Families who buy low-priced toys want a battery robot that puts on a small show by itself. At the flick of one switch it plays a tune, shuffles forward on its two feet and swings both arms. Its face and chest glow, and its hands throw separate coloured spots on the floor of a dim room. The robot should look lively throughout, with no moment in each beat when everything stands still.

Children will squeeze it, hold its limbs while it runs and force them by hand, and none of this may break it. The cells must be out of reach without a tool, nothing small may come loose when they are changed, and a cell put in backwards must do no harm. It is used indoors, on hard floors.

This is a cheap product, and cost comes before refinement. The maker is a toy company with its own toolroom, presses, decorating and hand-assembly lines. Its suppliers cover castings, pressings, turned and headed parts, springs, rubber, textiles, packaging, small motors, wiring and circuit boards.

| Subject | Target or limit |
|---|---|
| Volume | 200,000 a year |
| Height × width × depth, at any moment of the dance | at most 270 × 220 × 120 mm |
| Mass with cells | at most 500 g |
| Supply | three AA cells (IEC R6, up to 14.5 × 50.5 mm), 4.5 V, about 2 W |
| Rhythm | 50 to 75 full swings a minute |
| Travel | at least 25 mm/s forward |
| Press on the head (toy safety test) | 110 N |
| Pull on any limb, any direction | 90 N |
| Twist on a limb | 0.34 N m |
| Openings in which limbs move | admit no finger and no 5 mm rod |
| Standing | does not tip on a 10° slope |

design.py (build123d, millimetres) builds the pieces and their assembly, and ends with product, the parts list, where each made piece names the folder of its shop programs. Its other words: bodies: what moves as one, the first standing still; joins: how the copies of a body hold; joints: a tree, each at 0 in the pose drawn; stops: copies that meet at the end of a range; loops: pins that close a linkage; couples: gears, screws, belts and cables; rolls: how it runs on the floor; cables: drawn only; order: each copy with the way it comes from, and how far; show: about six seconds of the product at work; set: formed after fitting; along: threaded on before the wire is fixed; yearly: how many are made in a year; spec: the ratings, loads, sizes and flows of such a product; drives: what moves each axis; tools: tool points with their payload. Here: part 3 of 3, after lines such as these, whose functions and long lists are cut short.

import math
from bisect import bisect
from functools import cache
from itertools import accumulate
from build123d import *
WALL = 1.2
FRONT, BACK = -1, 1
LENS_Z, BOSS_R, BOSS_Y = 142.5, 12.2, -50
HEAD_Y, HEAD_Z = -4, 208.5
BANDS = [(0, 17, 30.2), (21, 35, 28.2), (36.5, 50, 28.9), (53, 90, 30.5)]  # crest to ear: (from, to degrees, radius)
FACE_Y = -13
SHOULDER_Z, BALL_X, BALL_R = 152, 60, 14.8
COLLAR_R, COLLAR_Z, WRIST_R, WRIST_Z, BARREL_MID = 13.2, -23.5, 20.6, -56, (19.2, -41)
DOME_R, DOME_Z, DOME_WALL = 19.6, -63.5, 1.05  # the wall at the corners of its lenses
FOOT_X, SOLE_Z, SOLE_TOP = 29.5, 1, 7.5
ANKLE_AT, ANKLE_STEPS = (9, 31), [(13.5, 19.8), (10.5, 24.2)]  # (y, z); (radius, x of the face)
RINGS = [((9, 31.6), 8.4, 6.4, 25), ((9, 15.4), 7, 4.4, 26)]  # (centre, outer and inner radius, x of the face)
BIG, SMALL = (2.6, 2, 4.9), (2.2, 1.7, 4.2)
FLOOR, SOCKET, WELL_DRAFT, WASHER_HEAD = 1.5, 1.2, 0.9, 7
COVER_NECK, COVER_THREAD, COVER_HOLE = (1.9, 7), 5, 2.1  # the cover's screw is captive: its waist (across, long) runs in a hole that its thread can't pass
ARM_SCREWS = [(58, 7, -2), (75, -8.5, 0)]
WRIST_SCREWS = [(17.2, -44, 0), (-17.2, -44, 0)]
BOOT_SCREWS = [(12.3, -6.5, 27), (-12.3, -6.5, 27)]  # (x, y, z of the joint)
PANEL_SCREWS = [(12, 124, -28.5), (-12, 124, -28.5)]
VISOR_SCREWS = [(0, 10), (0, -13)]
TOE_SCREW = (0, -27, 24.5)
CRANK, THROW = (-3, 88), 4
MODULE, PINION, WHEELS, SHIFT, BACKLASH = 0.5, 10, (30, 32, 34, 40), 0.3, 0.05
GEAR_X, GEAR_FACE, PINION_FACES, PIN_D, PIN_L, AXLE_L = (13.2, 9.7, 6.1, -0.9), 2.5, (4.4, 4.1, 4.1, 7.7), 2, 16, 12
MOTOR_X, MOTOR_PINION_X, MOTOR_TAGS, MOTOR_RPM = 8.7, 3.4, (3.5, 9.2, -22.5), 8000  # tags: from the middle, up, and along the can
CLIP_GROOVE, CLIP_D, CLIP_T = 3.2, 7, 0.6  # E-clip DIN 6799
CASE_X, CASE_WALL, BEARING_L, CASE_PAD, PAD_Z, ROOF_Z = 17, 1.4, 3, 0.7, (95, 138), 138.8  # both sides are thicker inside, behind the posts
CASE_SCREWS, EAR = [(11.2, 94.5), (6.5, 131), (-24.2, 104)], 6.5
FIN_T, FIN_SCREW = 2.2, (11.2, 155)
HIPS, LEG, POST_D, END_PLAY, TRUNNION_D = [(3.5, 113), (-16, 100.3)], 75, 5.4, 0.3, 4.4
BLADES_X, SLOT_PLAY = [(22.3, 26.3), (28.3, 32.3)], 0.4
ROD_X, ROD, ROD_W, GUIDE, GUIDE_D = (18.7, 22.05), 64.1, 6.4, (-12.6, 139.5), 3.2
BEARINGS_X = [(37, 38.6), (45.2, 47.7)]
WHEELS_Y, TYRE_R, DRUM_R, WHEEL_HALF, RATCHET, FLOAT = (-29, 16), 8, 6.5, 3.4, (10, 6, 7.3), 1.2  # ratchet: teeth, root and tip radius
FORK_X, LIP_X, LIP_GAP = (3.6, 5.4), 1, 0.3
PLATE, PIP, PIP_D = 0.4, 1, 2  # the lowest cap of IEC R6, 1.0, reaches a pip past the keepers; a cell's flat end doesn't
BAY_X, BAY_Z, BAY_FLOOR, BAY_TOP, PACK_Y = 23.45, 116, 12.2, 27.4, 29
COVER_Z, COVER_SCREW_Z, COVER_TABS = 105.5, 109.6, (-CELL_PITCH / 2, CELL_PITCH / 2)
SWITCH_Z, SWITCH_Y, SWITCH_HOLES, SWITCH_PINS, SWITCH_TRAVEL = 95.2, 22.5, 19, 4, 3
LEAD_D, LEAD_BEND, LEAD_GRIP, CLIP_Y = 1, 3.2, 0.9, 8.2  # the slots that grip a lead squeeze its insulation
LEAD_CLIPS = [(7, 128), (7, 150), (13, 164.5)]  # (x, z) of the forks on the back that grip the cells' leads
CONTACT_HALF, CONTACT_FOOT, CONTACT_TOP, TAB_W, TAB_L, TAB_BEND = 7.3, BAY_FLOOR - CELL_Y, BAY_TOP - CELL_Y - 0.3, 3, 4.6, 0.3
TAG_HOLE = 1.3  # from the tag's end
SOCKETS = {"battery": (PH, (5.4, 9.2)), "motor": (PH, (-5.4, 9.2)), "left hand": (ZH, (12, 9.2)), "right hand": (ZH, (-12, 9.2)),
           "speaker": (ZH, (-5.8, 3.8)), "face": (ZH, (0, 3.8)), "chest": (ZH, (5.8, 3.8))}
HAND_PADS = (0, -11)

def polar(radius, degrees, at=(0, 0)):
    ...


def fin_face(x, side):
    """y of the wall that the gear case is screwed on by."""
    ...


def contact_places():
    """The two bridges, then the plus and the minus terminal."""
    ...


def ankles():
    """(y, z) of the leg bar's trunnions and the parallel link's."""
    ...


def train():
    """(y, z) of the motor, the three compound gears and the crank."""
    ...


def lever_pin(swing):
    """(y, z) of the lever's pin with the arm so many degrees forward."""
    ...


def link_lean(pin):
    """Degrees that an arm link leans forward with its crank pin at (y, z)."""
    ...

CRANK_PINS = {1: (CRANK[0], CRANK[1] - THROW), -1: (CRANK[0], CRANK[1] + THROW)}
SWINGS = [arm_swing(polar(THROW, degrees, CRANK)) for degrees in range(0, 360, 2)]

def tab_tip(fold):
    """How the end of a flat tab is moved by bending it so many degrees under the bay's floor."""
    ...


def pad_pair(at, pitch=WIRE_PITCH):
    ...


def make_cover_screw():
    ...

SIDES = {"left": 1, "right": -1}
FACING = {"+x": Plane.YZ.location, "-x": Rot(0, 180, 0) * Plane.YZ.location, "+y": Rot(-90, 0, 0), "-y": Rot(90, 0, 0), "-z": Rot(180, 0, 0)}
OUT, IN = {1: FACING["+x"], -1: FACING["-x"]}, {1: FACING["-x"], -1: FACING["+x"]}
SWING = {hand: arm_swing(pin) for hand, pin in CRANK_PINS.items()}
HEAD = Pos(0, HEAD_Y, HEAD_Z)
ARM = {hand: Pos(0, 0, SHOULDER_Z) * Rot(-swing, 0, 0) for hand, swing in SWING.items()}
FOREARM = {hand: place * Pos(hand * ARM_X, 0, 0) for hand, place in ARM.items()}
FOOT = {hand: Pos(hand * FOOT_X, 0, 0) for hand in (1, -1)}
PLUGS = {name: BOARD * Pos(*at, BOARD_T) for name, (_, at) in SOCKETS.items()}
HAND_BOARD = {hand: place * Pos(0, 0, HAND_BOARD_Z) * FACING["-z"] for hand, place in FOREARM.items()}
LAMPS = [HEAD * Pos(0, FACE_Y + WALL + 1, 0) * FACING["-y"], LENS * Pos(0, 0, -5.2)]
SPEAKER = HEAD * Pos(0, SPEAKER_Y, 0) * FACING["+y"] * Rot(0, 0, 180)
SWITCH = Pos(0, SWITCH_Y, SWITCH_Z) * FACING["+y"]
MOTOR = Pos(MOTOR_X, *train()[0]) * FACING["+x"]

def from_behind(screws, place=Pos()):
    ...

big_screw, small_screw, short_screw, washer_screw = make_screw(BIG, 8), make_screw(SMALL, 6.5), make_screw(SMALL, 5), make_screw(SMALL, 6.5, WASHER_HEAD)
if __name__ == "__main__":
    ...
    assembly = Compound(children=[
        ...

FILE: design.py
        *[Pos(x, fin_face(x, BACK), FIN_SCREW[1]) * FACING["+y"] * big_screw for x in (FIN_SCREW[0], -FIN_SCREW[0])],  # Mounting screw
        Pos(0, PACK_Y, COVER_SCREW_Z) * FACING["+y"] * make_cover_screw(),  # Cover screw-1
        *[place * Pos(x, y, z - FLOOR) * FACING["-z"] * big_screw for place in FOOT.values() for x, y, z in BOOT_SCREWS],  # Sole screw
        *[place * small_screw for hand in (1, -1) for place in from_behind([(hand * x, z, y) for x, z, y in ARM_SCREWS], ARM[hand])],  # Arm screw
        *[place * small_screw for hand in (1, -1) for place in from_behind(WRIST_SCREWS, FOREARM[hand])],  # Wrist screw
        *[place * small_screw for place in from_behind(PANEL_SCREWS)],  # Panel screw
        *[HEAD * Pos(x, FACE_Y + WALL, z) * FACING["+y"] * small_screw for x, z in VISOR_SCREWS],  # Visor screw
        *[place * Pos(TOE_SCREW) * Pos(0, 0, -FLOOR) * FACING["-z"] * small_screw for place in FOOT.values()],  # Instep screw
        *[Pos(CASE_X + CASE_WALL, *at) * FACING["+x"] * small_screw for at in CASE_SCREWS],  # Case screw
        *[SWITCH * Pos(hand * SWITCH_HOLES / 2, 0, 0) * FACING["-z"] * short_screw for hand in (1, -1)],  # Switch screw
        *[Pos(hand * (end + END_PLAY), *at) * OUT[hand] * washer_screw for hand in (1, -1) for at, (_, end) in zip(HIPS, BLADES_X)],  # Hip screw
    ])


# ---------------------------------------------------------------- the product

X, Y, Z = (1, 0, 0), (0, 1, 0), (0, 0, 1)
WAYS = {"+x": X, "-x": (-1, 0, 0), "+y": Y, "-y": (0, -1, 0), "+z": Z, "-z": (0, 0, -1)}
WHITE, BLACK, SMOKED = "white plastic", "black plastic", "#2a222e translucent plastic"
RATIO = math.prod(teeth / PINION for teeth in WHEELS)
CRANK_SPEED = round(MOTOR_RPM / RATIO * 6)  # degrees a second
REACH = math.dist(HIPS[0], CRANK)
STRIDE = [math.degrees(math.asin((HIPS[0][0] - CRANK[0] + way * THROW) / REACH) - math.asin((HIPS[0][0] - CRANK[0]) / REACH)) for way in (-1, 1)]
# Of each back stroke, so much is lost while the axle rolls up to the lip, the next tooth comes round, and the axle slides home
LOST = 1.5 * LIP_GAP * (1 + 2 * TYRE_R / PIN_D) + math.pi * TYRE_R / RATCHET[0] + FLOAT - LIP_GAP
BARS, ADVANCE = 5, round(2 * (LEG * math.radians(STRIDE[1] - STRIDE[0]) - LOST))
MOTOR_NAME, SWITCH_NAME = "130-size DC motor 3-6 V 1.5 W with knurled shaft", "slide switch SPDT 30 V 3 A with ears"
WASHER_SCREW = {"bought": "washer-head tapping screw 2.2 x 6.5", "material": "steel", "finish": "nickel", "grams": 0.4,
                "threads": [{"male": True, "d": SMALL[0], "pitch": -1, "from": [0, 0, 0], "to": [0, 0, -6.5]}]}
COVER_SCREW = {"bought": "captive pan-head tapping screw 2.6 x 12 with waisted shank", "material": "steel", "finish": "nickel", "grams": 0.5,
               "threads": [{"male": True, "d": BIG[0], "pitch": -1.17, "from": [0, 0, -COVER_NECK[1]], "to": [0, 0, -COVER_NECK[1] - COVER_THREAD]}]}
MADE = {
    ("ABS", WHITE): ["Torso front", "Torso back", "Battery cover", "Helmet front", "Helmet back", "Left arm front", "Left arm back", "Right arm front", "Right arm back",
                     "Left boot", "Right boot", "Sole"],
    ("ABS", BLACK): ["Midriff panel", "Shoulder pad", "Chest bezel", "Instep panel", "Gear case", "Gear case lid"],
    ("PC", "#1e0c0e translucent plastic"): ["Visor"],
    ("PC", "#8c1018 translucent plastic"): ["Chest lens"],
    ("ABS", SMOKED): ["Forearm front", "Forearm back"],
    ("PC", "clear"): ["Hand dome"],
    ("acetal (POM)", WHITE): ["Motor pinion", "Second gear", "Output gear", "Crank", "Arm lever", "Ratchet wheel"],
    ("PA6-GF30", WHITE): ["Left leg bar", "Right leg bar", "Parallel link", "Arm link"],
    ("PA6", "#e8e0c8 plastic"): ["First gear", "Third gear", "Clutch dog"],
    ("rubber NR", "black rubber"): ["Tyre"],
    ("bolt steel 23MnB4", "zinc steel"): ["Crankshaft"],
    ("cold-heading steel C10C", "zinc steel"): ["Axle"],
    ("steel DC01", "nickel"): ["Bridge contact", "Terminal contact"],
    ("spring steel", "nickel"): ["Cell spring"],
    ("spring steel", "steel"): ["Clutch spring"],
    ("FR4", "green plastic"): ["Sound board", "Hand board"],
}


def copies(name, *numbers):
    return [f"{name}-{n}" for n in numbers or (1,)]


def put(what, way=None, travel=40):
    return {"put": [what] if isinstance(what, str) else what} | ({"from": WAYS[way], "travel": travel} if way else {})


def hinge(name, on, at, span=None):
    return {"name": name, "type": "hinge", "on": on, "moves": name, "at": at, "axis": X} | ({"range": span} if span else {})


def limbs(side):
    """Bodies, joints, loops, joins and steps of assembly for the arm and the leg of one side."""
    hand, name = SIDES[side], side.capitalize()
    n = 1 if hand > 0 else 2
    two, out, inward = (2 * n - 1, 2 * n), "+x" if hand > 0 else "-x", "-x" if hand > 0 else "+x"
    at = lambda span, yz: (hand * sum(span) / 2, *yz)
    wheels = {f"{side} {end} wheel": (k, y) for end, k, y in zip(("front", "rear"), two, WHEELS_Y)}
    swing = [round(SWING[hand] - limit, 1) for limit in (max(SWINGS) + 0.2, min(SWINGS) - 0.2)]
    stride, lean = [round(end + math.copysign(0.1, end), 1) for end in STRIDE], link_lean(CRANK_PINS[hand])
    bodies = {
        f"{side} hip": [f"{name} leg bar-1"], f"{side} parallel link": copies("Parallel link", n), f"{side} arm link": copies("Arm link", n),
        f"{side} ankle": [f"{name} boot-1", f"Sole-{n}", f"Instep panel-{n}", f"Instep screw-{n}", *copies("Sole screw", *two)],
        f"{side} shoulder": [f"{name} arm front-1", f"{name} arm back-1", *copies("Arm screw", *two), *copies("Wrist screw", *two),
                             *(f"{piece}-{n}" for piece in ("Forearm front", "Forearm back", "Hand dome", "Hand board", "Arm lever"))],
        **{wheel: [f"{piece}-{k}" for piece in ("Ratchet wheel", "Tyre", "Axle")] for wheel, (k, _) in wheels.items()}}
    joints = [
        hinge(f"{side} hip", "torso", at(BLADES_X[0], HIPS[0]), stride), hinge(f"{side} ankle", f"{side} hip", at(BLADES_X[0], ankles()[0]), [-stride[1], -stride[0]]),
        hinge(f"{side} parallel link", "torso", at(BLADES_X[1], HIPS[1]), stride),
        hinge(f"{side} shoulder", "torso", at(BEARINGS_X[1], (0, SHOULDER_Z)), swing), hinge(f"{side} arm link", "crank", at(ROD_X, CRANK_PINS[hand])),
        *({"name": wheel, "type": "turn-slide", "on": f"{side} ankle", "moves": wheel, "at": (hand * FOOT_X, y, TYRE_R), "axis": Y, "about": X,
           "range": {"slide": [-FLOAT, 0]}} for wheel, (_, y) in wheels.items())]
    # The crank sets the ranges above; the stops lie just beyond them. A wheel locks on its lip when it runs backward, which its joint leaves out
    loops = [{"between": [f"{side} hip", "crank"], "type": "slot", "at": at(BLADES_X[0], CRANK_PINS[hand]), "axis": X, "along": Z},
             {"between": [f"{side} parallel link", f"{side} ankle"], "at": at(BLADES_X[1], ankles()[1]), "axis": X},
             {"between": [f"{side} arm link", "torso"], "type": "slot", "at": at(ROD_X, GUIDE), "axis": X, "along": (0, *polar(1, 90 + lean))},
             {"between": [f"{side} arm link", f"{side} shoulder"], "type": "slot", "at": at(ROD_X, lever_pin(SWING[hand])), "axis": X, "along": (0, *polar(1, lean - link_lean(CRANK)))}]
    joins = [[f"{name} arm front-1", f"{name} arm back-1", "glue"], [f"Crank-{n}", "Crankshaft-1", "press"], [f"Arm lever-{n}", f"{name} arm front-1", "press"], [f"Arm lever-{n}", f"{name} arm back-1", "press"],
             *([f"{piece}-{k}", f"Ratchet wheel-{k}", "press"] for k in two for piece in ("Tyre", "Axle"))]
    behind = polar(1, -SWING[hand])
    back, front = ({"from": (0, way * behind[0], way * behind[1]), "travel": 40} for way in (1, -1))
    steps = [
        *({"group": wheel, "steps": [put(f"Ratchet wheel-{k}"), put(f"Tyre-{k}", "-x", 10), put(f"Axle-{k}", "+x", 15)]} for wheel, (k, _) in wheels.items()),
        {"group": f"{side} sole", "steps": [put(f"Sole-{n}"), *(put(f"@{wheel}", "+z", 20) for wheel in wheels)]},
        {"group": f"{side} leg", "steps": [put(f"{name} boot-1"), put(f"Instep panel-{n}", "+z", 20), put(f"Instep screw-{n}", "-z"),
                                           {"put": [f"Parallel link-{n}"], "path": [(0, 0, -14), (0, 4, 0), (0, 0, -10), (0, 4.5, 0), (0, 0, -80)]},
                                           {"put": [f"{name} leg bar-1"], "path": [(0, 0, -36), (0, -1.4, 0), (0, 0, -80)]},
                                           put(f"@{side} sole", "-z", 45), put(copies("Sole screw", *two), "-z")]},
        {"group": f"{side} arm", "steps": [put(f"{name} arm front-1"), put(f"{name} arm back-1") | back, put(copies("Arm screw", *two)) | back, put(f"Arm lever-{n}", inward, 12),
                                           put(f"Forearm front-{n}") | front, put(f"Hand board-{n}") | back, put(f"Hand dome-{n}") | back,
                                           put(f"Forearm back-{n}") | back, put(copies("Wrist screw", *two)) | back]}]
    hang = [put(f"Arm link-{n}", out, 15), put(f"@{side} leg", out, 15), put(copies("Hip screw", *two), out, 10)]
    return dict(bodies=bodies, joints=joints, loops=loops, joins=joins, steps=steps, hang=hang, wheels=[[f"{wheel}.turn", f"Tyre-{k}"] for wheel, (k, _) in wheels.items()])


def on(place, *xyz):
    return tuple(round(v, 2) for v in (place * Pos(*xyz)).position)

def wire(colour, *corners):
    """A 26 AWG lead from corner to corner, with round bends. A corner is a point of the torso, or (body, point)."""
    bodies, points = zip(*(("torso", Vector(c)) if len(c) == 3 else (c[0], Vector(c[1])) for c in corners))
    ways = [(b - a).normalized() for a, b in zip(points, points[1:])]
    through = []
    for body, point, before, after in zip(bodies, points, ways[:1] + ways, ways + ways[-1:]):
        run = LEAD_BEND * math.tan(math.radians(before.get_angle(after)) / 2)
        ends = [(point - before * run, before), (point + after * run, after)] if run > 0.1 else [(point, after)]
        through += [[body, [round(v, 2) for v in at], [round(v, 3) for v in way]] for at, way in ends]
    return {"d": LEAD_D, "finish": f"{colour} plastic", "through": through}


def from_plug(name, pole, height):
    """The start of a lead: in its plug, and straight up to that height."""
    pitch, *_, top = SOCKETS[name][0]
    x, y, z = on(PLUGS[name], *pad_pair((0, 0), pitch)[pole], top)
    return [(x, y, z), (x, y, height)]


def harness():
    tags = [on(place * tab_tip(kind["fold"]), kind["tabs"][0], CONTACT_FOOT - TAB_L + TAG_HOLE, PLATE / 2) for kind, place in contact_places()[2:]]
    clips = [(x, BAY_FLOOR - WALL - 0.7, z) for x, z in LEAD_CLIPS]
    slack = lambda pole, clip, z: [*(start := from_plug("battery", pole, z)), (start[0][0], -16, z), (start[0][0] + 7.8, -16, z), (*clip[:2], z)]
    leads = [wire("red", tags[0], (-12.5, 9.2, 113), (-9, 12, 107), (-4, 13, 101), on(SWITCH, 0, -1, -8.5)),
             wire("red", *slack(0, clips[1], 160.6), clips[1], clips[0], (7, 10.3, 112), (5.5, 12.8, 102), on(SWITCH, SWITCH_PINS, -1, -8.5)),
             wire("black", *slack(1, clips[2], 159.5), clips[2], (*clips[2][:2], 168.5), tags[1])]
    for pole, (colour, lamp_colour) in enumerate((("red", "black"), ("black", "red"))):
        way = 2 * pole - 1
        tag = on(MOTOR, -way * MOTOR_TAGS[0], *MOTOR_TAGS[1:])
        under_board = [*((-9 + 0.6 * way, y, z) for y, z in ((10.2, 157), (10.2, 141.9), (0, 141.9))), (tag[0] + 1.5, tag[1] + 1.6, 141.9)]
        leads += [wire(colour, *from_plug("motor", pole, 157), *under_board, tag),
                  wire(lamp_colour, *from_plug("chest", pole, 154), (way, -19, 162.3), (1.25 * way, -27, 162.3), (1.25 * way, -31, LENS_Z), on(LAMPS[1], 1.25 * way, 0, -4)),
                  wire(lamp_colour, *from_plug("face", pole, 156), (1 + way, -4, 165), (1.25 * way, -4, HEAD_Z), on(LAMPS[0], 1.25 * way, 0, -4)),
                  wire(("yellow", "green")[pole], *from_plug("speaker", pole, 156), (-3 + way, -4, 165), (-3 + way, -4, 178), (2 * way, 5, 193), on(SPEAKER, -2 * way, -11, -3))]
        for side, hand in SIDES.items():
            hole = pad_pair(HAND_PADS)[pole]
            inside = [on(ARM[hand], hand * x, 0.52 * way, z) for x, z in ((28, 0), (40, 0), (52, 0), (61, -4), (68, -12), (73, -24))]
            inside += [on(HAND_BOARD[hand], hole[0], hole[1] + 3, -12), on(HAND_BOARD[hand], *hole, -4), on(HAND_BOARD[hand], *hole, 0)]
            loop = [(hand * 5.4 + 0.75 * way, 2.6 + 0.52 * way, 158.4), *((hand * x, 0.52 * way, SHOULDER_Z) for x in (5.4 + 0.75 * way * hand, CASE_X, CASE_X + CASE_WALL))]
            leads.append(wire(colour, *from_plug(f"{side} hand", pole, 158.4), *loop, *((f"{side} shoulder", p) for p in inside)))
    return leads


LIMBS = [limbs(side) for side in SIDES]
of_limbs = lambda key: [item for side in LIMBS for item in side[key]]
GEARS = {"motor": "Motor pinion-1", "first gear": "First gear-1", "second gear": "Second gear-1", "third gear": "Third gear-1", "crank": "Output gear-1"}
SHAFTS = list(GEARS)
CONNECTORS = {part: copies(f"Power {part}", 1, 2) + copies(f"Signal {part}", 1, 2, 3, 4, 5) for part in ("socket", "plug")}  # the cells' first

product = {
    "name": "Light-up dancing toy robot",
    "yearly": 200000,
    "pieces": {
        **{name: {"folder": name.lower().replace(" ", "_"), "material": material, "finish": finish} | ({"set": True} if name.endswith("contact") else {})
           for (material, finish), names in MADE.items() for name in names},
        **{f"{name} screw": {"bought": "TAPPING 2.6x8"} for name in ("Torso", "Helmet", "Mounting", "Sole")},
        **{f"{name} screw": {"bought": "TAPPING 2.2x6.5"} for name in ("Arm", "Wrist", "Panel", "Visor", "Instep", "Case")},
        "Switch screw": {"bought": "TAPPING 2.2x5"}, "Cover screw": COVER_SCREW, "Hip screw": WASHER_SCREW,
        "Gear pin": {"bought": f"ISO2338 {PIN_D}x{PIN_L}"}, "Clutch clip": {"bought": f"DIN6799 {CLIP_GROOVE}"},
        **{f"{use} {part}": {"bought": f"JST {series} 2-way {what} {amps} A", "material": "PA6", "finish": WHITE, "grams": grams}
           for use, series, amps, grams in (("Power", "PH", 2, 0.12), ("Signal", "ZH", 1, 0.06)) for part, what in (("socket", "keyed header"), ("plug", "crimp plug"))},
        "Motor": {"bought": MOTOR_NAME, "material": "steel", "finish": "zinc steel", "grams": 16},
        "Motor shaft": {"bought": MOTOR_NAME, "material": "steel", "finish": "steel", "grams": 0.8},
        "Switch": {"bought": SWITCH_NAME, "material": "steel", "finish": "nickel", "grams": 1.6},
        "Switch slider": {"bought": SWITCH_NAME, "material": "PA6", "finish": BLACK, "grams": 0.2},
        "Speaker": {"bought": "speaker 28 mm 32 ohm 0.25 W", "material": "steel", "finish": "zinc steel", "grams": 5},
        "Face lamp": {"bought": "LED 5", "finish": "red plastic"}, "Chest lamp": {"bought": "LED 5", "finish": "red plastic"},
        "Cell": {"bought": "CELL AA", "grams": 23},
    },
    # The output gear is free on its shaft, and turns with it only while the spring holds its face teeth in the dog's
    "bodies": {"torso": ["Torso front-1"], "motor": ["Motor shaft-1", "Motor pinion-1"], **{body: [GEARS[body]] for body in SHAFTS[1:4]},
               "crank": ["Crankshaft-1", "Output gear-1", "Clutch dog-1", "Clutch spring-1", "Clutch clip-1", "Crank-1", "Crank-2"], "switch": ["Switch slider-1"],
               **LIMBS[0]["bodies"], **LIMBS[1]["bodies"]},
    "joins": [["Motor pinion-1", "Motor shaft-1", "press"], ["Chest bezel-1", "Torso front-1", "glue"],
              ["Chest lamp-1", "Torso front-1", "glue"], ["Face lamp-1", "Helmet front-1", "glue"], ["Speaker-1", "Helmet back-1", "glue"],
              ["Cell spring-1", "Bridge contact-1", "solder"], ["Cell spring-2", "Bridge contact-2", "solder"], ["Cell spring-3", "Terminal contact-2", "solder"], *of_limbs("joins"),
              *([f"{kind} contact-{n}", "Torso back-1", "stake"] for kind in ("Bridge", "Terminal") for n in (1, 2)),
              *([socket, other, how] for socket, plug in zip(CONNECTORS["socket"], CONNECTORS["plug"]) for other, how in (("Sound board-1", "solder"), (plug, "press")))],
    "joints": [*(hinge(body, "torso", (x, *at)) for body, at, x in zip(SHAFTS, train(), (MOTOR_X, *GEAR_X))), *of_limbs("joints"),
               {"name": "switch", "type": "slide", "on": "torso", "moves": "switch", "at": on(SWITCH, 0, 0, 0), "axis": X, "range": [-SWITCH_TRAVEL, 0]}],
    "stops": [{"joint": "switch", "at": end, "between": ["Switch slider-1", "Switch-1"]} for end in (-SWITCH_TRAVEL, 0)],
    "loops": of_limbs("loops"),
    "couples": [{"follows": fast, "drive": slow, "ratio": -teeth / PINION, "between": [GEARS[fast], GEARS[slow]]} for fast, slow, teeth in zip(SHAFTS, SHAFTS[1:], WHEELS)][::-1],
    # 1 mN m at the motor and 88% in each mesh; the clutch slips at the peak
    "drives": [{"joint": "crank", "by": ["Motor-1", "Motor shaft-1"], "rated": 0.07, "peak": 0.12, "speed": CRANK_SPEED}],
    # The one rail is 4.5 V from three AA cells: 0.48 A dancing, 0.65 A while the clutch slips, 1.1 A as the motor starts; the switch bears 3 A, the cells' and motor's plugs 2 A.
    # Plus terminal > switch > sound board (resettable fuse 1.1 A, polarity guard Q4 and Q5); minus terminal > sound board.
    # From the board, by a keyed plug and two leads each: motor (transistor Q1, 0.3 A, 0.9 A stalled), both hand boards (Q2, 30 mA each, through the shoulder journals),
    # speaker (Q3, 0.11 A) and face lamp (chip U1), both through the neck, chest lamp (U1). The switch is the only stop, and it cuts everything.
    # Only the cells' pair crosses to the back. Its loop lets the back stand 50 mm off to be plugged in, and lies between the gear case's sides.
    "cables": harness(),
    "tools": [{"on": f"Hand dome-{n}", "at": on(FOREARM[hand], 0, 0, DOME_Z - DOME_R), "payload_kg": 0} for n, hand in ((1, 1), (2, -1))],
    # Each part comes with its leads and plug on it; the steps leave the leads out
    "order": [
        *of_limbs("steps"),
        {"group": "motor", "steps": [put(["Motor-1", "Motor shaft-1"]), put("Motor pinion-1", "+x", 10)]},
        {"group": "clutch", "steps": [put("Crankshaft-1"), *(put(copy, "-x", 35) for copy in ("Clutch spring-1", "Output gear-1", "Clutch dog-1")), put("Clutch clip-1", "-y", 10)]},
        {"group": "mechanism", "steps": [put("Gear case-1"), put(copies("Gear pin", 1, 2, 3), "+x"), put("Crank-2", "-x", 15),
                                         *(put(part, "+x", 50) for part in ("@clutch", "Third gear-1", "Second gear-1", "@motor", "First gear-1", "Gear case lid-1")),
                                         put(copies("Case screw", 1, 2, 3), "+x"), put("Crank-1", "+x", 15), *of_limbs("hang")]},
        {"group": "board", "steps": [put("Sound board-1"), put(CONNECTORS["socket"], "+z", 10)]},
        {"group": "back of the head", "steps": [put("Helmet back-1"), put("Speaker-1", "-y")]},
        {"group": "head", "steps": [put("Helmet front-1"), put("Face lamp-1", "+y"), put("Visor-1", "-y"), put(copies("Visor screw", 1, 2), "+y"),
                                    put("@back of the head", "+y"), put(copies("Helmet screw", 1, 2, 3), "+y", 50)]},
        {"group": "lower bridge", "steps": [put("Bridge contact-1"), put("Cell spring-1", "+z", 10)]},
        {"group": "upper bridge", "steps": [put("Bridge contact-2"), put("Cell spring-2", "-z", 10)]},
        {"group": "minus terminal", "steps": [put("Terminal contact-2"), put("Cell spring-3", "-z", 10)]},
        {"group": "back", "steps": [put("Torso back-1"), *(put(part, "+y") for part in ("@lower bridge", "@upper bridge", "@minus terminal", "Terminal contact-1")),
                                    put(["Switch-1", "Switch slider-1"], "-y", 60), put(copies("Switch screw", 1, 2), "-y", 60)]},
        put("Torso front-1"), put("Midriff panel-1", "-y", 50), put(copies("Panel screw", 1, 2), "+y"), put("Chest lens-1", "-y"), put("Chest bezel-1", "-y"),
        put("Chest lamp-1", "+y", 60), put(copies("Shoulder pad", 1, 2), "+y"), put("@mechanism", "+y", 90), put(copies("Mounting screw", 1, 2), "+y"),
        put("@board", "+y"), *(put(f"@{side} arm", "+y", 90) for side in SIDES), put("@head", "+y", 70), put(CONNECTORS["plug"], "+z", 6),
        put("@back", "+y", 70), put(copies("Torso screw", 1, 2, 3, 4, 5, 6), "+y", 60), put(copies("Cell", 1, 2, 3), "+y"),
        {"put": ["Battery cover-1"], "path": [(0, 0, -2), (0, 20, 0)]}, put("Cover screw-1", "+y"),
    ],
    "rolls": {"along": WAYS["-y"], "wheels": of_limbs("wheels")},
    "show": [{"move": {"switch": -SWITCH_TRAVEL}, "seconds": 0.3}, {"move": {"switch": 0}, "seconds": 0.3}, {"light": True, "seconds": 0.4},
             {"move": {"crank": 360 * BARS, "roll": BARS * ADVANCE}, "seconds": round(360 * BARS / CRANK_SPEED, 1), "steady": True}],
    "spec": {"grams": 370, "size": [194, None, 240], "volts": 4.5, "watts": 2,
             # The toy standard's press on the head and its pull and twist on a limb, each for a few seconds
             "loads": [{"on": "Helmet front-1", "newtons": 110, "way": WAYS["-z"], "at": on(HEAD, 0, -1, BANDS[0][2])},
                       {"on": "Forearm front-1", "newtons": 90, "way": on(Rot(-SWING[1], 0, 0), 0, 0, -1), "at": on(FOREARM[1], 0, 0, BARREL_MID[1])},
                       {"joint": "left shoulder", "newton_metres": 0.34},
                       *({"on": "Left boot-1", "newtons": 90, "way": WAYS[way], "at": (FOOT_X + RINGS[0][3], *ANKLE_AT)} for way in ("-z", "+x", "-y"))],
             "work": [{"drive": "crank", "by": "motor", "rated": 70, "out": out, "travel": travel, "newtons": torque} for out, travel, torque in (("left hip", 18, 40), ("left shoulder", 30, 10))]},
}
